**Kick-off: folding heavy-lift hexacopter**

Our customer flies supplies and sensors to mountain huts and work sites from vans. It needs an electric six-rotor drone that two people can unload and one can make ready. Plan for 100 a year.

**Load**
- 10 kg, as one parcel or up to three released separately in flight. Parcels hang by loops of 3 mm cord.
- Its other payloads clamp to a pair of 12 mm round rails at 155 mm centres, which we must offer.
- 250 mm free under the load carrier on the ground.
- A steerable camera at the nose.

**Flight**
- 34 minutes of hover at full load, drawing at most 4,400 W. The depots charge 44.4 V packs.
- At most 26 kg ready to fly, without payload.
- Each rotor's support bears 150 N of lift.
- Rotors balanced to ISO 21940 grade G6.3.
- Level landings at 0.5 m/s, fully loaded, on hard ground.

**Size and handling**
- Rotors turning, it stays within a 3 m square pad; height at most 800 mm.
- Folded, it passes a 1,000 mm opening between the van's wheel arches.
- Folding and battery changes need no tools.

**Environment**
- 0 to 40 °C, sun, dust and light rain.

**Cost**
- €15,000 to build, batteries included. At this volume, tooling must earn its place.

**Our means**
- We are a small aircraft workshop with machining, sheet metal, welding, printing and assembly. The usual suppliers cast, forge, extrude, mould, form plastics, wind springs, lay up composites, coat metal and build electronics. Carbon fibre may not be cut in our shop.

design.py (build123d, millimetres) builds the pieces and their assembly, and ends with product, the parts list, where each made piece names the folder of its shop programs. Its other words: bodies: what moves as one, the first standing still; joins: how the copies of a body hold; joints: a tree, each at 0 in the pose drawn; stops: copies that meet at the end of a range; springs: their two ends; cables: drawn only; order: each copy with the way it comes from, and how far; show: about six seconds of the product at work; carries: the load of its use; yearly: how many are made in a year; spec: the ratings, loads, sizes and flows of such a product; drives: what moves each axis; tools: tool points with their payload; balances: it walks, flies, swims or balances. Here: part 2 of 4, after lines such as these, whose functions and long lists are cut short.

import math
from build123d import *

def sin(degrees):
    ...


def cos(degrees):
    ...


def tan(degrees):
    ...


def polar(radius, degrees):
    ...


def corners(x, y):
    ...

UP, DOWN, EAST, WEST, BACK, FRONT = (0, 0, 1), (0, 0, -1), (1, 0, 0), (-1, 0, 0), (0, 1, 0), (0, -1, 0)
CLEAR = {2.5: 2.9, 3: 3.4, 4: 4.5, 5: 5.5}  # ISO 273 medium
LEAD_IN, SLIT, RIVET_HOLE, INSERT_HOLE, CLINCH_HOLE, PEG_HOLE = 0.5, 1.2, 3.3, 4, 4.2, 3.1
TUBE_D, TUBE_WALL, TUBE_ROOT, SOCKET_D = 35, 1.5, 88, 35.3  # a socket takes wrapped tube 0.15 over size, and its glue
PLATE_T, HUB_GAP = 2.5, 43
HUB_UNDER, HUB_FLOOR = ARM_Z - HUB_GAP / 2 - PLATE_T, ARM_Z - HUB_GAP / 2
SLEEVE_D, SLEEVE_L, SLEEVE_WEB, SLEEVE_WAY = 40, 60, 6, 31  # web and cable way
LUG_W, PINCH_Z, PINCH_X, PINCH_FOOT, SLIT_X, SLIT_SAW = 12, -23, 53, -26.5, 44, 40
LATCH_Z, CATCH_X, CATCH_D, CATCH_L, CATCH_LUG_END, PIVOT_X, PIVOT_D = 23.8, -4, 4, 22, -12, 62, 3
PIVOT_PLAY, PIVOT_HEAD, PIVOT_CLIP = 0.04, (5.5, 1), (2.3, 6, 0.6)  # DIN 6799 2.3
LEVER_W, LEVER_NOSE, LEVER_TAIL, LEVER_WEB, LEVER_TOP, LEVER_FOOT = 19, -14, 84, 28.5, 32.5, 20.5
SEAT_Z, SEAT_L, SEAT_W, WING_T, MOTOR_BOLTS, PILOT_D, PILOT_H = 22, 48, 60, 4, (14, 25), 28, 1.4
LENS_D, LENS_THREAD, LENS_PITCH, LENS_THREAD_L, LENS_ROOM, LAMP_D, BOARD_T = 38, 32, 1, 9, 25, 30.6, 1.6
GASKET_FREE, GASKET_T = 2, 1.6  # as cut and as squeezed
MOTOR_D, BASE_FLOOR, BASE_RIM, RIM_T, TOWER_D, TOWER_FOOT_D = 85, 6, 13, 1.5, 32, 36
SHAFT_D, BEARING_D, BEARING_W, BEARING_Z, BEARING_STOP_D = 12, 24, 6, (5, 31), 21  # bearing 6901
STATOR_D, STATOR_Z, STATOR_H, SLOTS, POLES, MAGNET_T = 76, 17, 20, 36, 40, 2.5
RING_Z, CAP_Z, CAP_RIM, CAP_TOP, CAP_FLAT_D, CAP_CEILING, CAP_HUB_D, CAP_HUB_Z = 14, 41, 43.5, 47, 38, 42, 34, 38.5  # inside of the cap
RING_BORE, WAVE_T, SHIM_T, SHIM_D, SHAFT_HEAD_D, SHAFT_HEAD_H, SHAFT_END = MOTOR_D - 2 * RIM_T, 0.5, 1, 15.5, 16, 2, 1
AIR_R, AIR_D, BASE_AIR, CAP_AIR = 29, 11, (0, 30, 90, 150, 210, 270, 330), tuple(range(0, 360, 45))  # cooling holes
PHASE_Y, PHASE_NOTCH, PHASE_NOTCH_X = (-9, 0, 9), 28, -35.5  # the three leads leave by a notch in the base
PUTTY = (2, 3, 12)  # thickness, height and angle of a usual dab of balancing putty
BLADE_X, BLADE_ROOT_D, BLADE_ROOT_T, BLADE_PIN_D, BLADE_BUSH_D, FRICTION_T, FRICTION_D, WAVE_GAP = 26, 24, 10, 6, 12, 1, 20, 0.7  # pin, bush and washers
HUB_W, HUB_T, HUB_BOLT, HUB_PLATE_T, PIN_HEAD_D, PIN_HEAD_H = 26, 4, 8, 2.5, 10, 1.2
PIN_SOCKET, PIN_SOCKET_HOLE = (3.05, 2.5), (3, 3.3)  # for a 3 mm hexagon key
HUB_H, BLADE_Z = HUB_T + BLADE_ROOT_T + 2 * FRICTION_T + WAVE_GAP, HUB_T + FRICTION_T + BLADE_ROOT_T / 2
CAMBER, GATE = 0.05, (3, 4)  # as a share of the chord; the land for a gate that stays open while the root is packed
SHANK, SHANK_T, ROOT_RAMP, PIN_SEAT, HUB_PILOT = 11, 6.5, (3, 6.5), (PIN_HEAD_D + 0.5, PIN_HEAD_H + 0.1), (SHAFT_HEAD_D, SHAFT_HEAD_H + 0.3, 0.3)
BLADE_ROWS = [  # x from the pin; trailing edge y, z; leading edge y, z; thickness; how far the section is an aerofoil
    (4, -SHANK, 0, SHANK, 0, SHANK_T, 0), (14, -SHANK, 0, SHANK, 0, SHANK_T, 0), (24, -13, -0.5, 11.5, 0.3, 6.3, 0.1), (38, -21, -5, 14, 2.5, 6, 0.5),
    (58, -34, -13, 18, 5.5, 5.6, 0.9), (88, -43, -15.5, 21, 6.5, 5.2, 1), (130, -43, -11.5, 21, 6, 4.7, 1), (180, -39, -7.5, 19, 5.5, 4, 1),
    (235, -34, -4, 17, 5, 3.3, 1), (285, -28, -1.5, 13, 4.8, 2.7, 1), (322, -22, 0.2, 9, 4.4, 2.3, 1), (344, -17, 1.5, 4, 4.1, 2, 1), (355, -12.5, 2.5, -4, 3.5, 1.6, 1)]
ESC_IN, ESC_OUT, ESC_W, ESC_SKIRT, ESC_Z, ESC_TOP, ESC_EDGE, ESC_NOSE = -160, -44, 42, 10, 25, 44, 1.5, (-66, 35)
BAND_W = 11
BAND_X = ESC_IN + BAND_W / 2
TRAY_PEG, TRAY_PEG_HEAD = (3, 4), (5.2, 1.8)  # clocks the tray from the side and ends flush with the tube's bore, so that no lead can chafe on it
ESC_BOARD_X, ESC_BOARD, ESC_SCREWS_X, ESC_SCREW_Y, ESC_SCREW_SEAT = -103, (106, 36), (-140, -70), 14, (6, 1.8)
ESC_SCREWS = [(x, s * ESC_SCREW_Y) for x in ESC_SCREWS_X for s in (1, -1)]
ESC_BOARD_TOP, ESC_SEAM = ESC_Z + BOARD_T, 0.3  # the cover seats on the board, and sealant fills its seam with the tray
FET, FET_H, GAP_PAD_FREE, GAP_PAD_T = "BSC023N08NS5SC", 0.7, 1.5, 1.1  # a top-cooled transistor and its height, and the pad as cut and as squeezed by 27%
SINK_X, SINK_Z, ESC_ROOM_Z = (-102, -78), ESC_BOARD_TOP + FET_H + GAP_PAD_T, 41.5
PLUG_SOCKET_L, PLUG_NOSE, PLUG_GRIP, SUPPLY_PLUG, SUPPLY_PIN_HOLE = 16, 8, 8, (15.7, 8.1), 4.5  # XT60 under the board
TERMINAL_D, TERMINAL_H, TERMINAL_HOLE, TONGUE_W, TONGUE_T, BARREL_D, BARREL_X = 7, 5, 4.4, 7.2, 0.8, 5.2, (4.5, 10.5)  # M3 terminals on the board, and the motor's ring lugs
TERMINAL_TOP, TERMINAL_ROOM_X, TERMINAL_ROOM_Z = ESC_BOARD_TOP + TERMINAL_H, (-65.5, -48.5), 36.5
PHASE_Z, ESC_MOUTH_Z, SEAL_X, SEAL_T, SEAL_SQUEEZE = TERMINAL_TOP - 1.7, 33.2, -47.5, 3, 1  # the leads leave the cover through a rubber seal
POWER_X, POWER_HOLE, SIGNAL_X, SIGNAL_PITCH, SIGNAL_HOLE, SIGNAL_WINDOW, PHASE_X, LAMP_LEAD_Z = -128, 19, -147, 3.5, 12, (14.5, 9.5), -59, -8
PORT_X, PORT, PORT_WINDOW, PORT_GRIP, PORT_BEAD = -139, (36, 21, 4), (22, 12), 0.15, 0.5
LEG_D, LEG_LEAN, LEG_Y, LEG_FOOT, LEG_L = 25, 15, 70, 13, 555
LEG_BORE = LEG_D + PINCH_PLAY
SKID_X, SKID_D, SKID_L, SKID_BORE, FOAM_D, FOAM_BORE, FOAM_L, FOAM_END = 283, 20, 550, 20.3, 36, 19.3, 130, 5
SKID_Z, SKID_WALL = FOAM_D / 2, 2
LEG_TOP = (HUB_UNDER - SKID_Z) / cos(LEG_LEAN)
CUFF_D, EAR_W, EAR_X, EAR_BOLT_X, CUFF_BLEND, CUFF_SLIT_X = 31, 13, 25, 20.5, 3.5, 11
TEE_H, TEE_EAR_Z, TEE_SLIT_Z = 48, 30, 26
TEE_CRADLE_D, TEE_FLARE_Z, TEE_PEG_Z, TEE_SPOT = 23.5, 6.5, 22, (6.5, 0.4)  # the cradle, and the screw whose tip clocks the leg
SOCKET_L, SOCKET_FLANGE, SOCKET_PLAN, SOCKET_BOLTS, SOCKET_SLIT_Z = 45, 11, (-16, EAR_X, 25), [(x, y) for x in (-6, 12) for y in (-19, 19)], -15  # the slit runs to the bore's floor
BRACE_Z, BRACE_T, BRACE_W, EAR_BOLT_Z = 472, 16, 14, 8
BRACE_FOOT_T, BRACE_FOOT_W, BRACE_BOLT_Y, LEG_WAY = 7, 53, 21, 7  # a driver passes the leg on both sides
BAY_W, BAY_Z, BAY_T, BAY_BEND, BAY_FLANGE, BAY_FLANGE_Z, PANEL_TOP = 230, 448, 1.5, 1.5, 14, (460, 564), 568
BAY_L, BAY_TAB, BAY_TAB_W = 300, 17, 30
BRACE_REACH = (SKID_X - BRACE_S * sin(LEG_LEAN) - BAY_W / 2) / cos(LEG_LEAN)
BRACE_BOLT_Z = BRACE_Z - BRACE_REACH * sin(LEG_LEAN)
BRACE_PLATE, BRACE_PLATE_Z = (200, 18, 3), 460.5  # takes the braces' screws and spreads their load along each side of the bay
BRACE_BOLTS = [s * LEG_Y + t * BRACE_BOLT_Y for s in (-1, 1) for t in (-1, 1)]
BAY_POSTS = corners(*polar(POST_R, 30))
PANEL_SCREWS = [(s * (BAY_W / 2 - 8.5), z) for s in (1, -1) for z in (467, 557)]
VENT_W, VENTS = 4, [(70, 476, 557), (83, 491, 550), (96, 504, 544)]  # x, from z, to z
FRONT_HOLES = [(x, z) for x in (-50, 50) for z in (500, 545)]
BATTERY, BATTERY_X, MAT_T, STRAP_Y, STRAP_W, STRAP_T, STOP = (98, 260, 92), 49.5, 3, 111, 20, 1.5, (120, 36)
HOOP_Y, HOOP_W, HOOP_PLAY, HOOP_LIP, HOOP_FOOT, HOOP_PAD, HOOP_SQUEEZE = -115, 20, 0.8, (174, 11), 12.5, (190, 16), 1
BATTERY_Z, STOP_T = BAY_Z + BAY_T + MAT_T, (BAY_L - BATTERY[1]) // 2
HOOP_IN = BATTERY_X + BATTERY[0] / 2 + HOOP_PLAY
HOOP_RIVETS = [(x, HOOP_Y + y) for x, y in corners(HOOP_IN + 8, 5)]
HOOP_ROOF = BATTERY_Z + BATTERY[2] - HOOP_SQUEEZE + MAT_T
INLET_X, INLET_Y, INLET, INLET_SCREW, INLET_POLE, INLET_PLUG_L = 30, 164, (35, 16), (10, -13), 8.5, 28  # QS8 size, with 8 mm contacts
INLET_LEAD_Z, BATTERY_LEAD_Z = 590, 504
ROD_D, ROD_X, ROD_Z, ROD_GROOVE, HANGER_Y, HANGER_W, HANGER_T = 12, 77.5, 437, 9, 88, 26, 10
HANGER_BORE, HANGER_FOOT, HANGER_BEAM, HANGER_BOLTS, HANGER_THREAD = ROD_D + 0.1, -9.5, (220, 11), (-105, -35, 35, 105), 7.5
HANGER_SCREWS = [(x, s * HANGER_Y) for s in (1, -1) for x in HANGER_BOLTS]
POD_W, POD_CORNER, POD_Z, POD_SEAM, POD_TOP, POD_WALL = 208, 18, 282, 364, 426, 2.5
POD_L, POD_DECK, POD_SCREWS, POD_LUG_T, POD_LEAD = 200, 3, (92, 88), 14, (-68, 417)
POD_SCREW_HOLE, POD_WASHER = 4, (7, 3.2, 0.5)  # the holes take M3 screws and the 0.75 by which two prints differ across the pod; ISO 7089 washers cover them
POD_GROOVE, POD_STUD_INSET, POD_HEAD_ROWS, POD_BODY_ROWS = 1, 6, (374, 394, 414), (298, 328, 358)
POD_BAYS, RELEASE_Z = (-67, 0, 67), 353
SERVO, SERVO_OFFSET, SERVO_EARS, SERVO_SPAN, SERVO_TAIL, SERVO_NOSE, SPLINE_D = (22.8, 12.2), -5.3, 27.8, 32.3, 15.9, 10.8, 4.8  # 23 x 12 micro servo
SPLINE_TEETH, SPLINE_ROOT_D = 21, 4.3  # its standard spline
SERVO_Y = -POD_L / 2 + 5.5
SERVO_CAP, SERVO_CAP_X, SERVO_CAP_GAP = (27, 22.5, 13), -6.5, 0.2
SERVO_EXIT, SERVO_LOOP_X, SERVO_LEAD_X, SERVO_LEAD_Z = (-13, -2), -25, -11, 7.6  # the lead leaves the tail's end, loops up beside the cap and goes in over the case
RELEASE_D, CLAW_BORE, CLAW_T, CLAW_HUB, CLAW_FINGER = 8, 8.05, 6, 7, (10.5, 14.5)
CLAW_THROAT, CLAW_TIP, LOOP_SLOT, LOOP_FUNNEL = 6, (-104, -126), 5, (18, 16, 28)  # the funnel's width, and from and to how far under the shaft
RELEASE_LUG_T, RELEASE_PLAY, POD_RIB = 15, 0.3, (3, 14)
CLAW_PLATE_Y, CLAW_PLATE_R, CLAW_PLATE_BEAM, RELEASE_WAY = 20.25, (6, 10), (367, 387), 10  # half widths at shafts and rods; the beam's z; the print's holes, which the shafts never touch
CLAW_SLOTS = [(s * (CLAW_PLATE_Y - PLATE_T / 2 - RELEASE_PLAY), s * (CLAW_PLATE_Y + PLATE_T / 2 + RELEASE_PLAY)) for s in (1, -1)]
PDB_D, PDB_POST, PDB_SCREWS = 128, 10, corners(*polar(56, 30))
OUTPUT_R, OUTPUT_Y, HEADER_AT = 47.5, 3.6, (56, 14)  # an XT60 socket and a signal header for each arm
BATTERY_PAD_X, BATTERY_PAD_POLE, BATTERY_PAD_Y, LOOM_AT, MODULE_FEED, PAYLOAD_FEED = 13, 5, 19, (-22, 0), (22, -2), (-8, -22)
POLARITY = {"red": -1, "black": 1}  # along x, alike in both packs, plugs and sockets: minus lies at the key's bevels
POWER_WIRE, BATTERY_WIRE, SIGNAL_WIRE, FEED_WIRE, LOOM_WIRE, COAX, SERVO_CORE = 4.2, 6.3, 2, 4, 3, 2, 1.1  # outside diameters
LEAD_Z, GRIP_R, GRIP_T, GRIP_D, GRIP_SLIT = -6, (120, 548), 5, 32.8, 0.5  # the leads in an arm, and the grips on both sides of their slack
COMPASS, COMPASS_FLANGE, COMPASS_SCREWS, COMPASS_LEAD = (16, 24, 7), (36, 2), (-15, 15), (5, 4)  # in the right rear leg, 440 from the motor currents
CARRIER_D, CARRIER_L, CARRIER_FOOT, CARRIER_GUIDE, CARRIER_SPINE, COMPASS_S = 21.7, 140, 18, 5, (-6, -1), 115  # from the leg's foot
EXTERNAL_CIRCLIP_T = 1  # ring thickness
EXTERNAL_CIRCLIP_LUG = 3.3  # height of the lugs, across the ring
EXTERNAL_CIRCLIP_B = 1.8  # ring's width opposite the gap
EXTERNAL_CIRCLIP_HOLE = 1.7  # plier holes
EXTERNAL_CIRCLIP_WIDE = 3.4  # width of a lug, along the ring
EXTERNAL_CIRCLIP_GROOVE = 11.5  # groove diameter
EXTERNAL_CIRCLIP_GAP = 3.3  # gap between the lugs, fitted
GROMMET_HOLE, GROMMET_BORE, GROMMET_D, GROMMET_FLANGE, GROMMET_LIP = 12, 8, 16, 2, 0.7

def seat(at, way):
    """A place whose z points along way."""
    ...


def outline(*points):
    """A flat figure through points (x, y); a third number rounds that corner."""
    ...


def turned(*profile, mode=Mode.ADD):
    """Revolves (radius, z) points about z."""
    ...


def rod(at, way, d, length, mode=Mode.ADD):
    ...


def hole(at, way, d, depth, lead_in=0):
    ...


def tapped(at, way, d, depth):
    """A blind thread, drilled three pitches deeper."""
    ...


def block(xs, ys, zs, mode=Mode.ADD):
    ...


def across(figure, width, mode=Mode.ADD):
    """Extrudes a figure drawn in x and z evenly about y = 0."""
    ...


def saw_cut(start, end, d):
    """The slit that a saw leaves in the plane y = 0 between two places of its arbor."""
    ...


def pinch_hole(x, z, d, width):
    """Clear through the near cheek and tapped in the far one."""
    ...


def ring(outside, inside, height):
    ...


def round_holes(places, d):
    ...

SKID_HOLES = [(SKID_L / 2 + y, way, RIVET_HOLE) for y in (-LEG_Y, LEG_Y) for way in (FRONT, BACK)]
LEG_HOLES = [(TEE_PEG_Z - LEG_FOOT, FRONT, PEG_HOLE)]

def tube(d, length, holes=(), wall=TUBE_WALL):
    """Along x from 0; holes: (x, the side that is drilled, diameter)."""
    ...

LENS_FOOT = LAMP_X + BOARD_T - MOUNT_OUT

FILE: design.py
LENS_RIM, LENS_TOP, LENS_RELIEF, LENS_NECK, LENS_FLOOR = 9, 13.5, -1.2, 30.4, 3
LENS_DOME = [(LENS_D / 2, GASKET_T), (LENS_D / 2, LENS_RIM, 3), (13, LENS_RIM), (11, LENS_TOP, 5), (0, LENS_TOP)]


def make_lens():
    """Screws into the pod's nose, M32 x 1, and holds the lamp board against its shoulder."""
    r = LENS_THREAD / 2
    with BuildPart() as lens:
        turned((0, LENS_FLOOR), (LENS_ROOM / 2, LENS_FLOOR), (LENS_ROOM / 2, LENS_FOOT), (r - 1, LENS_FOOT), (r - 1, -8), (r, -7), (r, LENS_RELIEF), (LENS_NECK / 2, LENS_RELIEF), (LENS_NECK / 2, GASKET_T), *LENS_DOME)
    return lens.part


def make_lens_gasket():
    return ring(LENS_D, LENS_THREAD - 1, GASKET_FREE)


def make_lamp_board():
    with BuildPart() as board:
        rod((0, 0, 0), UP, LAMP_D, BOARD_T)
    return board.part


TOWER_TOP = STATOR_Z + STATOR_H
BEARING_SEAT_D, CAP_SEAT_D = BEARING_D + 0.02, SHAFT_D + 0.04  # each against a shoulder: the bearings are set in retaining compound for 175 C, as a press fit in aluminium slackens when hot; the cap is pressed on
TOWER_SEAT_D, CAP_SPIGOT_D = TOWER_D - 0.04, RING_BORE - 0.04  # glued seats
JOURNAL_D, CAP_FOOT = SHAFT_D - 0.02, TOWER_TOP + WAVE_T  # the journal slides in the bearings until the wave washer has preloaded them; a removable retaining compound then sets


def notch(mouth, end):
    """The plan of the room for the motor's leads, along x."""
    half = PHASE_NOTCH / 2
    return outline((mouth, -half), (end, -half, 3.2), (end, half, 3.2), (mouth, half))


def make_motor_base():
    r, bore, stop, tower = MOTOR_D / 2, BEARING_SEAT_D / 2, BEARING_STOP_D / 2, TOWER_SEAT_D / 2
    with BuildPart() as base:
        turned((bore + 0.3, -PILOT_H), (PILOT_D / 2 - 0.3, -PILOT_H), (PILOT_D / 2, 0.3 - PILOT_H), (PILOT_D / 2, 0), (r - 4, 0), (r, 4), (r, BASE_RIM), (r - RIM_T, BASE_RIM),
               (r - RIM_T, BASE_FLOOR), (TOWER_FOOT_D / 2, BASE_FLOOR), (TOWER_FOOT_D / 2, STATOR_Z), (tower, STATOR_Z), (tower, TOWER_TOP - LEAD_IN), (tower - LEAD_IN, TOWER_TOP),
               (bore + 0.3, TOWER_TOP), (bore, TOWER_TOP - 0.3), (bore, BEARING_Z[1]), (stop, BEARING_Z[1]), (stop, BEARING_Z[0] + BEARING_W), (bore, BEARING_Z[0] + BEARING_W), (bore, 0.3 - PILOT_H))
        for a in BASE_AIR:
            hole((*polar(AIR_R, a), 0), UP, AIR_D, BASE_FLOOR)
        for x, y in corners(*MOTOR_BOLTS):
            hole((x, y, 0), UP, 4, BASE_FLOOR)
        extrude(notch(-r - 1, PHASE_NOTCH_X), amount=BASE_RIM, dir=UP, mode=Mode.SUBTRACT)
    return base.part


def make_bell_cap():
    r, spigot, bore, low = MOTOR_D / 2, CAP_SPIGOT_D / 2, SHAFT_D / 2, CAP_FOOT
    with BuildPart() as cap:
        turned((bore, low), (SHIM_D / 2, low), (SHIM_D / 2, CAP_HUB_Z), (CAP_HUB_D / 2, CAP_HUB_Z), (CAP_HUB_D / 2, CAP_CEILING), (RING_BORE / 2 - 2, CAP_CEILING), (RING_BORE / 2 - 2, low),
               (spigot - LEAD_IN, low), (spigot, low + LEAD_IN), (spigot, CAP_Z), (r, CAP_Z), (r, CAP_RIM - 0.8), (r - 0.8, CAP_RIM), (CAP_FLAT_D / 2, CAP_TOP), (bore + LEAD_IN, CAP_TOP), (bore, CAP_TOP - LEAD_IN))
        for a in CAP_AIR:
            hole((*polar(AIR_R, a), CAP_TOP), DOWN, AIR_D, CAP_TOP - CAP_CEILING)
        for x, y in corners(HUB_BOLT, HUB_BOLT):
            hole((x, y, CAP_TOP), DOWN, 4, CAP_TOP - CAP_HUB_Z)
    return cap.part


def make_flux_ring():
    r, bore = MOTOR_D / 2, RING_BORE / 2
    with BuildPart() as part:
        turned((bore, RING_Z), (r, RING_Z), (r, CAP_Z), (bore + 0.3, CAP_Z), (bore, CAP_Z - 0.3))
    return part.part


CIRCLIP_Z, CIRCLIP_GROOVE, CIRCLIP_SLOT = BEARING_Z[0] - SHIM_T - EXTERNAL_CIRCLIP_T, EXTERNAL_CIRCLIP_GROOVE, 1.1  # DIN 471 12 x 1


def make_motor_shaft():
    r, seat_r, head, top = JOURNAL_D / 2, CAP_SEAT_D / 2, SHAFT_HEAD_D / 2 - 0.02, CAP_TOP + SHAFT_HEAD_H
    with BuildPart() as shaft:
        turned((0, SHAFT_END), (r - LEAD_IN, SHAFT_END), (r, SHAFT_END + LEAD_IN), (r, CIRCLIP_Z), (CIRCLIP_GROOVE / 2, CIRCLIP_Z), (CIRCLIP_GROOVE / 2, CIRCLIP_Z + CIRCLIP_SLOT),
               (r, CIRCLIP_Z + CIRCLIP_SLOT), (r, TOWER_TOP), (seat_r, CAP_FOOT), (seat_r, CAP_TOP), (head, CAP_TOP), (head, top - LEAD_IN), (head - LEAD_IN, top), (0, top))
    return shaft.part


def make_stator():
    with BuildPart() as stator:
        with BuildSketch():
            Circle(STATOR_D / 2)
            with PolarLocations(STATOR_D / 2, SLOTS):
                Rectangle(4, 1.8, mode=Mode.SUBTRACT)
            Circle(TOWER_D / 2, mode=Mode.SUBTRACT)
        extrude(amount=STATOR_H)
        turned((24, -3, 2), (35.5, -3, 2), (35.5, STATOR_H + 3, 2), (24, STATOR_H + 3, 2))  # the windings
    return stator.part


def make_magnets():
    outside = RING_BORE - 0.1
    with BuildPart() as magnets:
        with BuildSketch():
            Circle(outside / 2)
            Circle(RING_BORE / 2 - MAGNET_T, mode=Mode.SUBTRACT)
            with PolarLocations(RING_BORE / 2 - MAGNET_T, POLES):
                Rectangle(3, 1, mode=Mode.SUBTRACT)
        extrude(amount=STATOR_H)
    return magnets.part


def hub_outline():
    with BuildSketch() as plan:
        SlotCenterToCenter(2 * BLADE_X, HUB_W)
        round_holes(corners(HUB_BOLT, HUB_BOLT), CLEAR[4])
        round_holes([(BLADE_X, 0), (-BLADE_X, 0)], BLADE_PIN_D)
    return plan.sketch


def make_blade_hub():
    with BuildPart() as hub:
        extrude(hub_outline(), amount=HUB_H)
        for s in (1, -1):
            block((s * HUB_W / 2, s * (BLADE_X + HUB_W)), (-HUB_W, HUB_W), (HUB_T, HUB_H), Mode.SUBTRACT)
            hole((s * BLADE_X, 0, 0), UP, *PIN_SEAT)
        hole((0, 0, 0), UP, *HUB_PILOT)
    return hub.part


def make_hub_plate():
    with BuildPart() as plate:
        extrude(hub_outline(), amount=HUB_PLATE_T)
    return plate.part


BLADE_PIN_L, BLADE_PIN_THREAD = HUB_H + HUB_PLATE_T - PIN_SEAT[1], 7


def make_blade_pin():
    """Its screw seats hard on its end, flush with the top plate, while a key holds its head; a wave washer presses the friction washers."""
    r = BLADE_PIN_D / 2 - 0.015
    with BuildPart() as pin:
        turned((0, -PIN_HEAD_H), (PIN_HEAD_D / 2, -PIN_HEAD_H), (PIN_HEAD_D / 2, 0), (r, 0), (r, BLADE_PIN_L - 0.3), (r - 0.3, BLADE_PIN_L), (0, BLADE_PIN_L))
        tapped((0, 0, BLADE_PIN_L), DOWN, 4, BLADE_PIN_THREAD)
        hole((0, 0, -PIN_HEAD_H), UP, *PIN_SOCKET_HOLE)
        with BuildSketch(Plane.XY.offset(-PIN_HEAD_H)):
            RegularPolygon(PIN_SOCKET[0] / 2, 6, major_radius=False)
        extrude(amount=PIN_SOCKET[1], mode=Mode.SUBTRACT)
    return pin.part


def camber_line(along, tail_y, tail_z, nose_y, nose_z, foil):
    """y and z of a section's middle, so far from its trailing edge."""
    return tail_y + (nose_y - tail_y) * along, tail_z + (nose_z - tail_z) * along + 4 * along * (1 - along) * CAMBER * foil * (nose_y - tail_y)


def aerofoil(x, *row, hand):
    """One section of a blade: an ellipse at the shank, cambered and thickest toward its nose further out."""
    *edges, thickness, foil = row
    sides = []
    for share in (0.5, -0.5):
        points = []
        for a in range(0, 181, 15):
            y, z = camber_line((1 - cos(a)) / 2, *edges, foil)
            points.append((x, hand * y, z + share * thickness * sin(a) * (1 - 0.35 * foil * cos(a))))
        sides.append(Edge.make_spline(points, parameters=list(range(len(points)))))
    return Wire(sides)

def blade(hand):
    """Points along x from its pin; hand 1 turns anticlockwise."""
    r, half, waist = BLADE_ROOT_D / 2, BLADE_ROOT_T / 2, SHANK_T / 2 + 0.05
    with BuildPart() as part:
        turned((0, -half), (r - 0.2, -half, 0.8), (r, 0.2), (r - 0.2, half, 0.8), (0, half))
        for s in (1, -1):  # the eye is full height where the bush pulls on it, and runs down to the shank, so that no section is thick enough for voids
            across(outline((ROOT_RAMP[0], s * half), (ROOT_RAMP[1], s * waist), (r, s * waist), (r, s * half)), BLADE_ROOT_D, Mode.SUBTRACT)
        with Locations((0.4 - r, 0, 0)):
            Box(1, *GATE)
        add(Solid.make_loft([aerofoil(*row, hand=hand) for row in BLADE_ROWS]))
        hole((0, 0, -half), UP, BLADE_BUSH_D + 0.05, BLADE_ROOT_T)
    return part.part


def make_blade_ccw():
    return blade(1)


def make_blade_cw():
    return blade(-1)


# ---------------------------------------------------------------- speed controller


def board_plan(grow, radius):
    with BuildSketch() as plan:
        with Locations((ESC_BOARD_X, 0)):
            RectangleRounded(ESC_BOARD[0] + 2 * grow, ESC_BOARD[1] + 2 * grow, radius)
    return plan.sketch


def make_controller_tray():
    """A saddle on the tube, with a band round it; it is bonded with elastic polyurethane, as it grows with heat and the tube does not."""
    with BuildPart() as tray:
        block((ESC_IN, ESC_OUT), (-ESC_W / 2, ESC_W / 2), (ESC_SKIRT, ESC_Z))
        chamfer(tray.edges().filter_by(Axis.Z), ESC_EDGE)
        chamfer(tray.edges().filter_by(Axis.X).group_by(Axis.Z)[0], 5, 4)
        rod((BAND_X - BAND_W / 2, 0, 0), EAST, SLEEVE_D, BAND_W)
        hole((ESC_IN, 0, 0), EAST, SOCKET_D, ESC_OUT - ESC_IN)
        with BuildSketch(Plane.XY.offset(ESC_Z)):
            add(board_plan(-1.2, 3))
            with Locations(*[(x, math.copysign(ESC_W / 2, y)) for x, y in ESC_SCREWS]):
                SlotOverall(ESC_W - 2 * ESC_SCREW_Y + 7.5, 7.5, rotation=90, mode=Mode.SUBTRACT)
        extrude(amount=-4, mode=Mode.SUBTRACT)
        with BuildSketch():  # windows for the plugs under the board: the supply's, and two JST GH, of three and of two ways, that stand 7.3 high when mated
            with Locations((POWER_X, 0)):
                RectangleRounded(SUPPLY_PLUG[1] + 1.4, SUPPLY_PLUG[0] + 1.4, 1)
            with Locations((SIGNAL_X, 0)):
                RectangleRounded(*SIGNAL_WINDOW, 1)
        extrude(amount=ESC_Z, mode=Mode.SUBTRACT)
        hole((BAND_X, 0, 0), FRONT, PEG_HOLE, SLEEVE_D)
        for x, y in ESC_SCREWS:
            hole((x, y, ESC_Z), DOWN, INSERT_HOLE, 9)
    return tray.part


def make_controller_board():
    with BuildPart() as board:
        with BuildSketch():
            add(board_plan(0, 4))
            round_holes(ESC_SCREWS, 3.2)
            round_holes([(POWER_X, s * OUTPUT_Y) for s in (1, -1)], SUPPLY_PIN_HOLE)
            round_holes([(PHASE_X, y) for y in PHASE_Y], TERMINAL_HOLE)
        extrude(amount=BOARD_T)
    return board.part


def cover_profile():
    nose_x, nose_z = ESC_NOSE
    with BuildSketch() as side:
        with BuildLine():
            Polyline((ESC_OUT, nose_z), (ESC_OUT, ESC_Z + ESC_SEAM), (ESC_IN, ESC_Z + ESC_SEAM), (ESC_IN, ESC_TOP), (nose_x, ESC_TOP))
            TangentArc((nose_x, ESC_TOP), (ESC_OUT, nose_z), tangent=(1, 0))
        make_face()
        fillet([v for v in side.vertices() if v.Y > ESC_Z + 1 and abs(v.X - nose_x) > 1], 3)
    return side.sketch


def make_controller_cover():
    """Also the heat sink: its middle comes down onto the transistors."""
    half, end = ESC_BOARD[1] / 2 - 0.5, ESC_BOARD_X - ESC_BOARD[0] / 2
    with BuildPart() as cover:
        across(cover_profile(), ESC_W)
        sides = cover.faces().filter_by(Axis.Y)
        chamfer([e for f in sides for e in f.edges() if e.center().Z > ESC_Z + 1], ESC_EDGE)
        extrude(Plane.XY.offset(ESC_Z) * board_plan(0.2, 3.5), amount=BOARD_T, mode=Mode.SUBTRACT)
        with BuildSketch() as room:
            add(board_plan(-0.5, 3.5))
            with Locations(*[(x, math.copysign(half, y)) for x, y in ESC_SCREWS]):
                SlotOverall(2 * (half - ESC_SCREW_Y) + 7, 7, rotation=90, mode=Mode.SUBTRACT)
            fillet([v for v in room.vertices() if abs(abs(v.Y) - half) < 0.01 and min(abs(v.X - x) for x in ESC_SCREWS_X) < 4], 2.7)
        extrude(amount=SINK_Z, mode=Mode.SUBTRACT)
        extrude(room.sketch & outline((end, -half, 3.5), (SINK_X[0], -half, 3.5), (SINK_X[0], half, 3.5), (end, half, 3.5)), amount=ESC_ROOM_Z, mode=Mode.SUBTRACT)
        extrude(notch(ESC_OUT + 1, TERMINAL_ROOM_X[0]), amount=ESC_MOUTH_Z, dir=UP, mode=Mode.SUBTRACT)
        with BuildSketch(), Locations((sum(TERMINAL_ROOM_X) / 2, 0)):
            RectangleRounded(TERMINAL_ROOM_X[1] - TERMINAL_ROOM_X[0], PHASE_NOTCH, 3.2)
        extrude(amount=TERMINAL_ROOM_Z, mode=Mode.SUBTRACT)
        with BuildSketch(Plane.XY.offset(ESC_TOP)):
            with Locations((PORT_X, 0)):
                RectangleRounded(*PORT_WINDOW, 3.5)
        extrude(amount=ESC_ROOM_Z - ESC_TOP, mode=Mode.SUBTRACT)
        for x, y in ESC_SCREWS:
            hole((x, y, ESC_TOP), DOWN, CLEAR[3], ESC_TOP - ESC_Z)
            hole((x, y, ESC_TOP), DOWN, *ESC_SCREW_SEAT)
    return cover.part


def make_lead_seal():
    """Stands on the tray's end; the motor's leads are laid into its slits, and the cover squeezes it shut."""
    height, leads = ESC_MOUTH_Z + SEAL_SQUEEZE - ESC_Z, [(y, PHASE_Z - ESC_Z) for y in PHASE_Y]
    with BuildPart() as seal:
        with BuildSketch():
            Rectangle(PHASE_NOTCH, height, align=(Align.CENTER, Align.MIN))
            round_holes(leads, POWER_WIRE)
            with Locations(*leads):
                Rectangle(GRIP_SLIT, height, align=(Align.CENTER, Align.MIN), mode=Mode.SUBTRACT)
        extrude(amount=SEAL_T)
    return seal.part


def make_port_cover():
    """Plugs the window over the programming header; its bead springs out under the roof."""
    roof = ESC_TOP - ESC_ROOM_Z
    with BuildPart() as cover:
        with BuildSketch():
            RectangleRounded(*PORT[:2], 4)
        extrude(amount=PORT[2], taper=3)
        chamfer(cover.edges().group_by(Axis.Z)[-1], 0.8)
        for z, grow, depth, taper in ((0, PORT_GRIP, roof, 0), (-roof, PORT_BEAD, 1.5, 30)):
            with BuildSketch(Plane.XY.offset(z)):
                RectangleRounded(PORT_WINDOW[0] + 2 * grow, PORT_WINDOW[1] + 2 * grow, 3.5 + grow)
            extrude(amount=-depth, taper=taper)
        with BuildSketch(Plane.XY.offset(PORT[2] - 2.5)):
            RectangleRounded(PORT_WINDOW[0] - 4, PORT_WINDOW[1] - 4, 1.5)
        extrude(amount=-PORT[2] - roof, taper=-2, mode=Mode.SUBTRACT)
    return cover.part


def pad(length, width, thickness):
    with BuildPart() as part:
        with BuildSketch():
            RectangleRounded(length, width, 2)
        extrude(amount=thickness)
    return part.part


def make_thermal_pad():
    """Filled silicone, 6 W/mK, on the transistors' bare metal tops: at the peak's 5.1 W each they stand under 35 K over the cover."""
    return pad(SINK_X[1] - SINK_X[0] - 2, 28, GAP_PAD_FREE)


# ---------------------------------------------------------------- landing gear


def cuff_plan(reach=0):
    """A collar for the leg with its pinch ear toward +x, and an arm of that reach toward -x."""
    with BuildSketch() as plan:
        Circle(CUFF_D / 2)
        add(outline((0, -EAR_W / 2), (EAR_X, -EAR_W / 2, 1.5), (EAR_X, EAR_W / 2, 1.5), (0, EAR_W / 2)))
        if reach:
            add(outline((0, -BRACE_W / 2), (0, BRACE_W / 2), (-reach, BRACE_W / 2), (-reach, -BRACE_W / 2)))
        fillet([v for v in plan.vertices() if abs(math.hypot(v.X, v.Y) - CUFF_D / 2) < 0.01 and abs(v.Y) > 1], CUFF_BLEND)
    return plan.sketch


CUFF_ARBOR = CUFF_SLIT_X + SLIT_SAW / 2
SOCKET_SEAT = LEG_FOOT + LEG_L - LEG_TOP
PLUMB = Vector(sin(LEG_LEAN), 0, cos(LEG_LEAN))  # upright, as a leg sees it
LEVEL = Vector(cos(LEG_LEAN), 0, -sin(LEG_LEAN))


def make_leg_socket():
    """z runs up the leg; the origin lies in the hub's underside."""
    inboard, outboard, half = SOCKET_PLAN
    with BuildPart() as socket:
        extrude(Plane.XY.offset(-SOCKET_FLANGE) * outline((inboard, -half, 5), (outboard, -half, 12), (outboard, half, 12), (inboard, half, 5)), amount=2 * SOCKET_FLANGE)
        split(bisect_by=Plane((0, 0, 0), z_dir=PLUMB), keep=Keep.BOTTOM)
        extrude(Plane.XY.offset(-SOCKET_L) * cuff_plan(), amount=SOCKET_L - SOCKET_FLANGE)
        hole((0, 0, -SOCKET_L), UP, LEG_BORE, SOCKET_L + SOCKET_SEAT, LEAD_IN)
        hole((0, 0, SOCKET_SEAT), UP, LEG_WAY, 2 * SOCKET_FLANGE)
        for x, y in SOCKET_BOLTS:
            hole(LEVEL * x + Vector(0, y, 0), -PLUMB, 4, 16)
        pinch_hole(EAR_BOLT_X, EAR_BOLT_Z - SOCKET_L, 4, EAR_W)
        saw_cut((CUFF_ARBOR, -SOCKET_L - 5), (CUFF_ARBOR, SOCKET_SLIT_Z), SLIT_SAW)
    return socket.part


def make_leg_brace():
    with BuildPart() as brace:
        extrude(cuff_plan(BRACE_REACH + 4), amount=BRACE_T / 2, both=True)
        split(bisect_by=Plane((-BRACE_REACH, 0, 0), z_dir=LEVEL), keep=Keep.TOP)
        across(outline(*[(x / cos(LEG_LEAN) + s * BRACE_T / 2 * tan(LEG_LEAN) - BRACE_REACH, s * BRACE_T / 2) for x, s in ((0, 1), (0, -1), (BRACE_FOOT_T, -1), (BRACE_FOOT_T, 1))]), BRACE_FOOT_W)
        hole((0, 0, BRACE_T / 2), DOWN, LEG_BORE, BRACE_T, LEAD_IN)
        for s in (1, -1):
            hole((-BRACE_REACH, s * BRACE_BOLT_Y, 0), LEVEL, CLEAR[4], BRACE_FOOT_T)
        pinch_hole(EAR_BOLT_X, 0, 4, EAR_W)
        saw_cut((CUFF_ARBOR, -BRACE_T), (CUFF_ARBOR, BRACE_T), SLIT_SAW)
    return brace.part


def mirrored(part):
    """For the other leg of a pair, so that both pinch screws face away from each other."""
    with BuildPart() as other:
        mirror(part, Plane.XZ)
    return other.part


def make_mirrored_leg_socket():
    return mirrored(make_leg_socket())


def make_mirrored_leg_brace():
    return mirrored(make_leg_brace())


def tee_foot():
    """Across the skid: a thin cradle that leaves the foam 6 of travel, and a flare up to the leg's cuff."""
    r, reach = TEE_CRADLE_D / 2, CUFF_D / 2 + 3
    half = [(r, 0), (r, TEE_FLARE_Z, 6.5), (reach, TEE_FLARE_Z + reach - r), (reach, TEE_H)]
    with BuildSketch() as foot:
        add(outline(*half, *[(-y, *rest) for y, *rest in half[::-1]]))
        Circle(r)
    return foot.sketch


def make_skid_tee():
    """The skid runs through along x, the leg stands along z."""
    r = CUFF_D / 2
    with BuildPart() as tee:
        rod((0, 0, -r), UP, CUFF_D, TEE_EAR_Z + r)
        extrude(Plane.YZ * tee_foot(), amount=r + 1, both=True, mode=Mode.INTERSECT)
        extrude(Plane.XY.offset(TEE_EAR_Z) * cuff_plan(), amount=TEE_H - TEE_EAR_Z)
        hole((0, 0, TEE_H), DOWN, LEG_BORE, TEE_H - LEG_FOOT, LEAD_IN)
        hole((-r, 0, 0), EAST, SKID_BORE, CUFF_D)
        hole((0, -r, 0), BACK, RIVET_HOLE, CUFF_D)
        hole((0, -r, TEE_PEG_Z), BACK, *TEE_SPOT)
        hole((0, -r, TEE_PEG_Z), BACK, 3, r)
        pinch_hole(EAR_BOLT_X, TEE_H - EAR_BOLT_Z, 4, EAR_W)
        saw_cut((CUFF_ARBOR, TEE_H + 5), (CUFF_ARBOR, TEE_SLIT_Z), SLIT_SAW)
    return tee.part


def make_leg():
    """A strut. Only foam and skids give: they take 10 J, or 0.7 m/s at full load, before the tees touch, and the flight controller lands at 0.5."""
    return tube(LEG_D, LEG_L, LEG_HOLES)


def make_compass_carrier():
    """Pushed into the leg's foot; the tee's screw enters it, so that the compass lies square to the skid."""
    r, half, guide = CARRIER_D / 2, COMPASS[0] / 2, CARRIER_L - CARRIER_GUIDE
    with BuildPart() as carrier:
        for low, high in ((0, CARRIER_FOOT), (guide, CARRIER_L)):
            turned((0, low), (r, low), (r, high - 1), (r - 1, high), (0, high))
        block((-half, half), CARRIER_SPINE, (CARRIER_FOOT - 1, guide))
        block((COMPASS_LEAD[0] - 2, r), (CARRIER_SPINE[1] + 2, r), (guide, CARRIER_L), Mode.SUBTRACT)
        hole((0, -r, TEE_PEG_Z - LEG_FOOT), BACK, PEG_HOLE, 6)
        for z in COMPASS_SCREWS:
            hole((0, CARRIER_SPINE[1], COMPASS_S + z), FRONT, 1.8, r)
    return carrier.part


def make_skid():
    """Thick-walled, as its ends are the springs of a pitched landing."""
    return tube(SKID_D, SKID_L, SKID_HOLES, SKID_WALL)


def make_skid_sleeve():
    """Closed-cell foam, 0.25 MPa at a quarter's squeeze. z = 0 is the skid's end; the sleeve closes over it."""
    r, bore, mouth = FOAM_D / 2, FOAM_BORE / 2, FOAM_END - FOAM_L
    with BuildPart() as part:
        turned((0, 0), (bore, 0), (bore, mouth), (bore + 3, mouth, 1.5), (r, mouth + 12, 12), (r, FOAM_END, 3), (bore, FOAM_END), (bore - 1, FOAM_END - 1), (0, FOAM_END - 1))
    return part.part


# ---------------------------------------------------------------- battery bay


def bent(*points):
    """The section of a bent sheet along its outside through points that turn left."""
    with BuildSketch() as section:
        ways = [(Vector(*b) - Vector(*a)).normalized() for a, b in zip(points, points[1:])]
        lefts = [Vector(-w.Y, w.X) * BAY_T for w in ways]
        shifts = [lefts[0], *(a + b for a, b in zip(lefts, lefts[1:])), lefts[-1]]
        inside = [tuple(Vector(*p) + s)[:2] for p, s in zip(points, shifts)]
        add(outline(points[0], *[(*p, BAY_BEND + BAY_T) for p in points[1:-1]], points[-1], inside[-1], *[(*p, BAY_BEND) for p in inside[-2:0:-1]], inside[0]))
    return section.sketch


def make_bay_tray():
    """Floor and sides in one, with flanges for the panels and tabs that go up under the hub."""
    x, y, edge = BAY_W / 2, BAY_L / 2, BAY_BEND + BAY_T
    with BuildPart() as tray:
        across(bent((-x, HUB_UNDER - edge), (-x, BAY_Z), (x, BAY_Z), (x, HUB_UNDER - edge)), BAY_L - 2 * edge)
        for s, t in corners(1, 1):
            flange = [(s * x, t * (y - 10)), (s * x, t * y), (s * (x - BAY_FLANGE), t * y)][::s * t]
            extrude(Plane.XY.offset(BAY_FLANGE_Z[0]) * bent(*flange), amount=BAY_FLANGE_Z[1] - BAY_FLANGE_Z[0], dir=UP)
            tab = [(s * x, HUB_UNDER - 10), (s * x, HUB_UNDER), (s * (x - BAY_TAB), HUB_UNDER)][::s]
            extrude(Plane.XZ.offset(-t * BAY_POSTS[0][1]) * bent(*tab), amount=BAY_TAB_W / 2, both=True)
        for py in BRACE_BOLTS:
            hole((-x, py, BRACE_BOLT_Z), EAST, CLEAR[4], BAY_W)
        for px, py in BAY_POSTS:
            hole((px, py, HUB_UNDER), DOWN, CLEAR[4], BAY_T)
        for px, pz in PANEL_SCREWS:
            hole((px, -y, pz), BACK, CLINCH_HOLE, BAY_L)
        with BuildSketch(Plane.XY.offset(BAY_Z)):
            with Locations(*HANGER_SCREWS):
                Circle(CLEAR[3] / 2)
            with Locations(*HOOP_RIVETS):
                Circle(RIVET_HOLE / 2)
            with Locations(*BAY_POSTS):
                Circle(4)  # for screw and driver
            with Locations(*corners(BATTERY_X + BATTERY[0] / 2 + 1.25, STRAP_Y)[:2]):
                SlotOverall(STRAP_W + 5, 3.5, rotation=90)
        extrude(amount=BAY_T, mode=Mode.SUBTRACT)
    return tray.part


def panel_plan():
    with BuildSketch() as plan:
        with Locations((0, (BAY_Z + PANEL_TOP) / 2)):
            RectangleRounded(BAY_W, PANEL_TOP - BAY_Z, 3)
        round_holes(PANEL_SCREWS, CLEAR[3])
        for x, low, high in VENTS:
            with Locations((x, (low + high) / 2), (-x, (low + high) / 2)):
                SlotOverall(high - low, VENT_W, rotation=90, mode=Mode.SUBTRACT)
    return plan.sketch


def make_bay_front():
    with BuildPart() as panel:
        with BuildSketch():
            add(panel_plan())
            round_holes(FRONT_HOLES, CLEAR[3])
        extrude(amount=BAY_T)
    return panel.part


def make_bay_door():
    with BuildPart() as door:
        with BuildSketch():
            add(panel_plan())
            with Locations(*[(s * (INLET_X + BATTERY_X) / 2, PANEL_TOP) for s in (1, -1)]):  # for the battery leads
                RectangleRounded(INLET[0] + 3, 2 * (PANEL_TOP - BATTERY_LEAD_Z + 7), 6, mode=Mode.SUBTRACT)
        extrude(amount=BAY_T)
    return door.part


def make_battery_mat():
    with BuildPart() as mat:
        with BuildSketch():
            RectangleRounded(2 * BATTERY[0] - 3, BATTERY[1], 5)
            round_holes([(x, y) for x, y in HANGER_SCREWS if abs(x) < BATTERY[0]], 8)
        extrude(amount=MAT_T)
    return mat.part


def make_battery_stop():
    return pad(*STOP, STOP_T)


def make_battery_hoop():
    """The packs' rounded noses slide in under its pad, so that only the strap at the door is done up by hand; two lips stiffen its roof."""
    floor, x, top, y, (length, lip) = BAY_Z + BAY_T, HOOP_IN + BAY_T, HOOP_ROOF + BAY_T, HOOP_W / 2 + BAY_BEND + BAY_T, HOOP_LIP
    with BuildPart() as hoop:
        feet = [[(s * HOOP_IN, floor + 10), (s * HOOP_IN, floor), (s * (HOOP_IN + HOOP_FOOT), floor)][::s] for s in (1, -1)]
        for points in ([(x, floor + 10), (x, top), (-x, top), (-x, floor + 10)], *feet):
            extrude(Plane.XZ.offset(-HOOP_Y) * bent(*points), amount=HOOP_W / 2, both=True)
        extrude(Plane.YZ * bent((HOOP_Y - y, HOOP_ROOF + lip), (HOOP_Y - y, HOOP_ROOF), (HOOP_Y + y, HOOP_ROOF), (HOOP_Y + y, HOOP_ROOF + lip)), amount=length / 2, both=True)
        for at in HOOP_RIVETS:
            hole((*at, floor), UP, RIVET_HOLE, BAY_T)
    return hoop.part


def make_hoop_pad():
    return pad(*HOOP_PAD, MAT_T)


BRACE_PLATE_HOLES = [(y, BRACE_BOLT_Z - BRACE_PLATE_Z) for y in BRACE_BOLTS]


def make_brace_plate():
    with BuildPart() as plate:
        with BuildSketch():
            RectangleRounded(*BRACE_PLATE[:2], 3)
            round_holes(BRACE_PLATE_HOLES, 4)
        extrude(amount=BRACE_PLATE[2])
    return plate.part


def make_rod_hanger():
    """A beam under the bay's floor, with an eye for each payload rod; y runs up from the rods."""
    top, (length, height) = BAY_Z - ROD_Z, HANGER_BEAM
    half = [(ROD_X - HANGER_W / 2 - 4, top - height, 4), (ROD_X - HANGER_W / 2 + 4, HANGER_FOOT, 9), (ROD_X + HANGER_W / 2 - 4, HANGER_FOOT, 9), (ROD_X + HANGER_W / 2 + 4, top - height, 4),
            (length / 2, top - height, 2), (length / 2, top)]
    with BuildPart() as hanger:
        extrude(outline(*half, *[(-x, *rest) for x, *rest in half[::-1]]), amount=HANGER_T / 2, both=True)
        for s in (1, -1):
            hole((s * ROD_X, 0, HANGER_T / 2), DOWN, HANGER_BORE, HANGER_T, LEAD_IN)
        for x in HANGER_BOLTS:
            tapped((x, top, 0), FRONT, 3, HANGER_THREAD)
    return hanger.part


ROD_CLIP_Y, ROD_CLIP_T = HANGER_Y + HANGER_T / 2 + 0.1, 1.1  # DIN 6799 9
ROD_HALF = ROD_CLIP_Y + 4


def make_payload_rod():
    r, slot = ROD_D / 2, ROD_CLIP_Y + ROD_CLIP_T + 0.05
    end = [(r, ROD_CLIP_Y), (ROD_GROOVE / 2, ROD_CLIP_Y), (ROD_GROOVE / 2, slot), (r, slot), (r, ROD_HALF - 1), (r - 1, ROD_HALF), (0, ROD_HALF)]
    with BuildPart() as part:
        turned(*[(x, -z) for x, z in end[::-1]], *end)
    return part.part


# ---------------------------------------------------------------- drop pod


def pod_shell(low, high, floor_top):
    """Walls from low to high under a floor of POD_DECK."""
    with BuildSketch(Plane.XY.offset(low)) as outside:
        RectangleRounded(POD_W, POD_L, POD_CORNER)
    with BuildSketch(Plane.XY.offset(low)) as inside:
        RectangleRounded(POD_W - 2 * POD_WALL, POD_L - 2 * POD_WALL, POD_CORNER - POD_WALL)
    extrude(outside.sketch, amount=high - low)
    extrude(inside.sketch, amount=floor_top - POD_DECK - low, mode=Mode.SUBTRACT)


POD_WEBS = [(a + b) / 2 for a, b in zip(POD_BAYS, POD_BAYS[1:])]


def pod_trim(low, high, rows):
    """The seams between panels and corner posts, and the heads of their screws, printed in one with the walls"""
    x, y = POD_W / 2 - POD_CORNER, POD_L / 2 - POD_CORNER
    for at in corners(x, POD_L / 2) + corners(POD_W / 2, y):
        hole((*at, low), UP, POD_GROOVE, high - low)
    ends = [seat((u, s * POD_L / 2, z), (0, s, 0)) for s in (1, -1) for u in (POD_STUD_INSET - x, *POD_WEBS, x - POD_STUD_INSET) for z in rows]
    sides = [seat((s * POD_W / 2, v, z), (s, 0, 0)) for s in (1, -1) for v in (POD_STUD_INSET - y, 0, y - POD_STUD_INSET) for z in rows]
    add(copies(make_screw("ISO7380", 3, 1), ends + sides))


def make_pod_head():
    lug = BAY_Z - ROD_Z - 1
    with BuildPart() as head:
        pod_shell(POD_SEAM, POD_TOP, POD_TOP)
        pod_trim(POD_SEAM, POD_TOP, POD_HEAD_ROWS)
        for x, y in corners(*POD_SCREWS):
            rod((x, y, POD_SEAM), UP, 15, POD_TOP - POD_SEAM - 1)
            hole((x, y, POD_SEAM), UP, INSERT_HOLE, 9)
        for x, y in corners(ROD_X, HANGER_Y - (HANGER_T + POD_LUG_T) / 2 - 0.3):
            side = outline((x - lug - 5, POD_TOP), (x + lug + 5, POD_TOP), (x + lug - 1, ROD_Z + lug, 8), (x - lug + 1, ROD_Z + lug, 8))
            extrude(Plane.XZ.offset(-y) * side, amount=POD_LUG_T / 2, both=True)
            hole((x, y - POD_LUG_T / 2, ROD_Z), BACK, ROD_D + 0.3, POD_LUG_T)
        hole((-POD_W / 2, *POD_LEAD), EAST, 6, 2 * POD_WALL)
        half = CLAW_PLATE_R[1] + RELEASE_PLAY
        for x in (ROD_X, -ROD_X):  # the claw plates reach up to the rods
            for ys in CLAW_SLOTS:
                block((x - half, x + half), ys, (POD_TOP - POD_DECK, POD_TOP), Mode.SUBTRACT)
    return head.part


SERVO_SCREWS = [x + SERVO_OFFSET + s * SERVO_EARS / 2 for x in POD_BAYS for s in (1, -1)]


def make_pod_body():
    """Three open bays; in each a parcel's loop hangs on a claw between two slotted lugs, whose funnels guide it in."""
    deck, front = POD_SEAM - POD_DECK, POD_WALL - POD_L / 2
    mouth, neck, foot = LOOP_FUNNEL[0] / 2, RELEASE_Z - LOOP_FUNNEL[1], RELEASE_Z - LOOP_FUNNEL[2]
    prong = [(6.3, deck), (6.3, RELEASE_Z - 10), (mouth + 2.5, foot), (mouth, foot), (LOOP_SLOT / 2, neck), (LOOP_SLOT / 2, RELEASE_Z - CLAW_THROAT, 2)]
    with BuildPart() as body:
        pod_shell(POD_Z, POD_SEAM, POD_SEAM)
        pod_trim(POD_Z, POD_SEAM, POD_BODY_ROWS)
        for x in POD_WEBS:
            block((x - 1, x + 1), (front - 1, 1 - front), (POD_Z, deck))
        for s in (1, -1):  # a rib along each face of the lugs stiffens them and the deck
            inside = CLAW_T / 2 + RELEASE_PLAY
            for y in (inside, inside + RELEASE_LUG_T - POD_RIB[0]):
                block((1 - POD_W / 2, POD_W / 2 - 1), (s * y, s * (y + POD_RIB[0])), (deck - POD_RIB[1], deck))
        for x in POD_BAYS:
            block((x + SERVO_OFFSET - 17, x + SERVO_OFFSET + 17), (front - 1, SERVO_Y), (RELEASE_Z - 9, deck))
            for width, ys in ((SERVO[0], (-POD_L, SERVO_Y + SERVO_NOSE + SPLINE_DEPTH)), (SERVO_SPAN, (SERVO_Y, SERVO_Y + 3))):  # the servo is dropped in with its lead
                block([x + SERVO_OFFSET + s * (width + 0.5) / 2 for s in (-1, 1)], ys, (RELEASE_Z - (SERVO[1] + 0.5) / 2, POD_SEAM), Mode.SUBTRACT)
            lug = outline(*[(x + u, *rest) for u, *rest in prong], *[(x - u, *rest) for u, *rest in prong[::-1]])
            for s in (1, -1):
                extrude(Plane.XZ.offset(s * (CLAW_T / 2 + RELEASE_PLAY)) * lug, amount=s * RELEASE_LUG_T, dir=FRONT)
            hole((x, -20, RELEASE_Z), BACK, RELEASE_WAY, POD_L)
            for ys in CLAW_SLOTS:
                block((x - CLAW_PLATE_R[0] - RELEASE_PLAY, x + CLAW_PLATE_R[0] + RELEASE_PLAY), ys, (deck, POD_SEAM), Mode.SUBTRACT)
            hole((x, 0, deck), UP, 5, POD_DECK)  # for the claw's set screw
        for x in SERVO_SCREWS:
            hole((x, SERVO_Y, RELEASE_Z), FRONT, 1.8, 4.6)
            hole((x, POD_L / 2, RELEASE_Z), FRONT, 4, POD_L / 2 + 20)  # for the driver, through the back wall and the ribs
        for x, y in corners(*POD_SCREWS):
            hole((x, y, deck), UP, POD_SCREW_HOLE, POD_DECK)
    return body.part

def make_servo_cap():
    """Glued on a servo's tail, it covers the slot in the pod's front; the lead passes two slots in its side."""
    w, h, depth = SERVO_CAP
    top, room = POD_SEAM - RELEASE_Z, SERVO_TAIL - SERVO_Y - POD_L / 2 - SERVO_CAP_GAP
    with BuildPart() as cap:
        with BuildSketch():
            add(outline((-w / 2, top, 2), (-w / 2, top - h + 5, 2), (0, top - h - 1, 12), (w / 2, top - h + 2, 4), (w / 2, top, 2)))
        extrude(amount=depth)
        fillet(cap.edges().group_by(Axis.Z)[-1], 1.5)
        with Locations((SERVO_OFFSET - SERVO_CAP_X, 0, 0)):
            Box(SERVO[0] + 0.4, SERVO[1] + 0.4, 2 * room, mode=Mode.SUBTRACT)
        for y, end in ((SERVO_EXIT[1], 0), (SERVO_LEAD_Z, SERVO_LEAD_X - SERVO_CAP_X + 3)):
            block((-w, end), (y - 1.5, y + 1.5), (0, room), Mode.SUBTRACT)
    return cap.part


RELEASE_START = SERVO_Y + SERVO_NOSE + 0.3
RELEASE_L = POD_L / 2 - RELEASE_START
SPLINE_DEPTH, CHIP_ROOM, DIMPLE = 4, 2, (3.1, 1.5)


def spline():
    return [polar((SPLINE_ROOT_D if k % 2 else SPLINE_D) / 2, 90 + 180 * k / SPLINE_TEETH) for k in range(2 * SPLINE_TEETH)]


def make_release_shaft():
    """Along z; its socket fits the servo's spline."""
    r = RELEASE_D / 2
    with BuildPart() as shaft:
        turned((0, 0), (r - 0.3, 0), (r, 0.3), (r, RELEASE_L - 0.3), (r - 0.3, RELEASE_L), (0, RELEASE_L))
        hole((0, 0, 0), UP, SPLINE_ROOT_D, SPLINE_DEPTH + CHIP_ROOM)
        extrude(outline(*spline()), amount=SPLINE_DEPTH, mode=Mode.SUBTRACT)
        hole((0, r, -RELEASE_START), FRONT, *DIMPLE)
    return shaft.part


def make_claw():
    """Its finger is concentric with the shaft, so that a hanging load does not turn it; its pointed tip scoops up a loop that is held too low."""
    (inner, outer), (heel, point) = CLAW_FINGER, CLAW_TIP
    with BuildPart() as claw:
        with BuildSketch() as side:
            with BuildLine():
                CenterArc((0, 0), outer, point, -30 - point)
                Polyline(polar(outer, -30), (0, 0), polar(inner, heel), polar(outer - 1, point), polar(outer, point))
            make_face()
            with BuildLine(mode=Mode.PRIVATE) as throat:
                CenterArc((0, 0), (inner + CLAW_THROAT) / 2, -160, 85)
            Circle(CLAW_HUB)
            SlotArc(throat.line.edge(), inner - CLAW_THROAT + 0.02, mode=Mode.SUBTRACT)
            Circle(CLAW_BORE / 2, mode=Mode.SUBTRACT)
        extrude(amount=CLAW_T / 2, both=True)
        hole((0, 0, 0), BACK, 3, CLAW_HUB)
    return claw.part


def make_claw_plate():
    """Two of them carry the claws past the print: the shafts turn in their tongues, and the payload rods pass their eyes. x and z as in the aircraft."""
    (tongue, eye), (low, high) = CLAW_PLATE_R, CLAW_PLATE_BEAM
    foot, top, outer = RELEASE_Z - tongue, ROD_Z + eye, POD_BAYS[-1]
    half = [(tongue, foot, 5.5), (tongue, low, 2), (outer - tongue, low, 2), (outer - tongue, foot, 5.5), (outer + tongue, foot, 5.5), (outer + tongue, low, 2),
            (ROD_X + eye, low, 3), (ROD_X + eye, top, 9), (ROD_X - eye, top, 9), (ROD_X - eye, high, 4)]
    with BuildPart() as plate:
        across(outline(*half, *[(-x, *rest) for x, *rest in half[::-1]]), PLATE_T)
        for x in POD_BAYS:
            hole((x, -PLATE_T / 2, RELEASE_Z), BACK, RELEASE_D + RELEASE_PLAY, PLATE_T)
        for x in (ROD_X, -ROD_X):
            hole((x, -PLATE_T / 2, ROD_Z), BACK, HANGER_BORE, PLATE_T)
    return plate.part


def make_distribution_board():
    with BuildPart() as board:
        with BuildSketch():
            Circle(PDB_D / 2)
            round_holes(PDB_SCREWS, 3.2)
            round_holes([(s * BATTERY_PAD_X + pole * BATTERY_PAD_POLE, BATTERY_PAD_Y) for s in (1, -1) for pole in POLARITY.values()], 4.4)
        extrude(amount=BOARD_T)
    return board.part


# ---------------------------------------------------------------- bought parts


def make_screw(standard, d, length):
    head, height = {"ISO4762": {3: (5.5, 3), 4: (7, 4)}, "ISO7380": {2.5: (4.7, 1.4), 3: (5.7, 1.65), 4: (7.6, 2.2)}, "TAPPING": {2.2: (4.2, 1.8), 2.9: (5.5, 2.4)}}[standard][d]
    with BuildPart() as screw:
        top = (head / 2, height, 0.3) if standard == "ISO4762" else (head / 2, height, height - 0.3)
        turned((0, -length), (d / 2, -length), (d / 2, 0), (head / 2, 0), top, (0, height))
        with BuildSketch(Plane.XY.offset(height)):
            RegularPolygon(d / 3, 6, major_radius=False)
        extrude(amount=-height / 2, mode=Mode.SUBTRACT)
    return screw.part


def make_hexagon(flats, bore, height):
    with BuildPart() as nut:
        with BuildSketch():
            RegularPolygon(flats / 2, 6, major_radius=False)
            Circle(bore / 2, mode=Mode.SUBTRACT)
        extrude(amount=height)
    return nut.part


def make_lock_nut():
    with BuildPart() as nut:
        add(make_hexagon(10, 6, 5.2))
        turned((3, 5.2), (4.7, 5.2), (4, 7), (3, 7))
    return nut.part


PIVOT_GROOVE_Z = LEVER_W + 0.2


def make_lever_pin():
    """z = 0 is under its head."""
    (head, high), (groove, _, wide), r = PIVOT_HEAD, PIVOT_CLIP, (PIVOT_D - PIVOT_PLAY) / 2
    shoulder = PIVOT_GROOVE_Z + wide + 0.04
    with BuildPart() as pin:
        turned((0, -high), (head / 2, -high, 0.4), (head / 2, 0), (r, 0), (r, PIVOT_GROOVE_Z), (groove / 2, PIVOT_GROOVE_Z), (groove / 2, shoulder), (r, shoulder),
               (r, shoulder + 1), (r - 0.3, shoulder + 1.3), (0, shoulder + 1.3))
    return pin.part


def make_putty():
    """In the corner of the bell cap's hollow, where the spinning presses it home."""
    (thick, high, angle), r = PUTTY, RING_BORE / 2 - 2
    with BuildPart() as dab:
        revolve(Plane.XZ * outline((r, CAP_CEILING), (r - thick, CAP_CEILING), (r - thick, CAP_CEILING - high, 1.5), (r, CAP_CEILING - high)), Axis.Z, angle)
    return dab.part


def make_pin(d, length, way=UP):
    with BuildPart() as pin:
        rod((0, 0, 0), way, d, length)
    return pin.part


def make_insert(length):
    with BuildPart() as insert:
        rod((0, 0, 0), DOWN, INSERT_HOLE, length)
        hole((0, 0, 0), DOWN, 3, length)
    return insert.part


def make_clinch_nut():
    with BuildPart() as nut:
        turned((1.5, -0.9), (CLINCH_HOLE / 2, -0.9), (CLINCH_HOLE / 2, 0), (3.15, 0), (3.15, 1.5), (1.5, 1.5))
    return nut.part


def make_thumb_screw():
    with BuildPart() as screw:
        turned((0, -6), (1.5, -6), (1.5, 0), (3, 0), (3, 5), (6, 5), (6, 7.5, 0.5), (0, 7.5))
    return screw.part


def make_rivet(grip):
    """A blind rivet 3.2 as set, with the stub of its mandrel."""
    with BuildPart() as rivet:
        turned((0, 1), (1, 1.3), (3.35, 0.9, 0.5), (3.35, 0), (1.6, 0), (1.6, -grip), (2.3, -grip - 0.9), (1.7, -grip - 3.2), (0, -grip - 3.2))
    return rivet.part


def make_tray_peg():
    (d, length), (head, height) = TRAY_PEG, TRAY_PEG_HEAD
    with BuildPart() as peg:
        turned((0, -length), (d / 2, -length), (d / 2, 0), (head / 2, 0), (head / 2, height, height - 0.3), (0, height))
    return peg.part


def make_external_circlip_ring():
    inner = EXTERNAL_CIRCLIP_GROOVE / 2  # it sits on the groove's floor
    across = EXTERNAL_CIRCLIP_GAP / 2 + EXTERNAL_CIRCLIP_WIDE / 2  # from the middle to a plier hole
    with BuildPart() as ring:
        with BuildSketch() as flat:
            with Locations((0, 0.2 * EXTERNAL_CIRCLIP_B)):
                Circle(inner + 0.8 * EXTERNAL_CIRCLIP_B)  # off centre: the ring thins towards its lugs
            with Locations((-across, -0.6 * inner), (across, -0.6 * inner)):
                Rectangle(EXTERNAL_CIRCLIP_WIDE, inner + EXTERNAL_CIRCLIP_LUG, align=(Align.CENTER, Align.MAX))
            Circle(inner + EXTERNAL_CIRCLIP_LUG, mode=Mode.INTERSECT)
            Circle(inner, mode=Mode.SUBTRACT)
            Rectangle(EXTERNAL_CIRCLIP_GAP, inner + 2 * EXTERNAL_CIRCLIP_LUG, align=(Align.CENTER, Align.MAX), mode=Mode.SUBTRACT)
            fillet(flat.vertices(), 0.15 * EXTERNAL_CIRCLIP_B)
            down = math.sqrt((inner + EXTERNAL_CIRCLIP_LUG - EXTERNAL_CIRCLIP_HOLE) ** 2 - across**2)
            with Locations((-across, -down), (across, -down)):
                Circle(EXTERNAL_CIRCLIP_HOLE / 2, mode=Mode.SUBTRACT)  # for the pliers
        extrude(amount=EXTERNAL_CIRCLIP_T)
    return ring.part


def make_clip(groove, outside, thickness):
    with BuildPart() as clip:
        with BuildSketch():
            Circle(outside / 2)
            Circle(groove / 2, mode=Mode.SUBTRACT)
            Rectangle(outside, 0.84 * groove, align=(Align.MIN, Align.CENTER), mode=Mode.SUBTRACT)
        extrude(amount=thickness)
    return clip.part


def make_grommet():
    hole_r, bore, r, under = GROMMET_HOLE / 2, GROMMET_BORE / 2, GROMMET_D / 2, -PLATE_T - GROMMET_FLANGE
    with BuildPart() as grommet:
        turned((bore, under), (hole_r - LEAD_IN, under), (hole_r + GROMMET_LIP, -PLATE_T), (hole_r, -PLATE_T), (hole_r, 0), (r, 0), (r, GROMMET_FLANGE, 0.8), (bore, GROMMET_FLANGE))
    return grommet.part
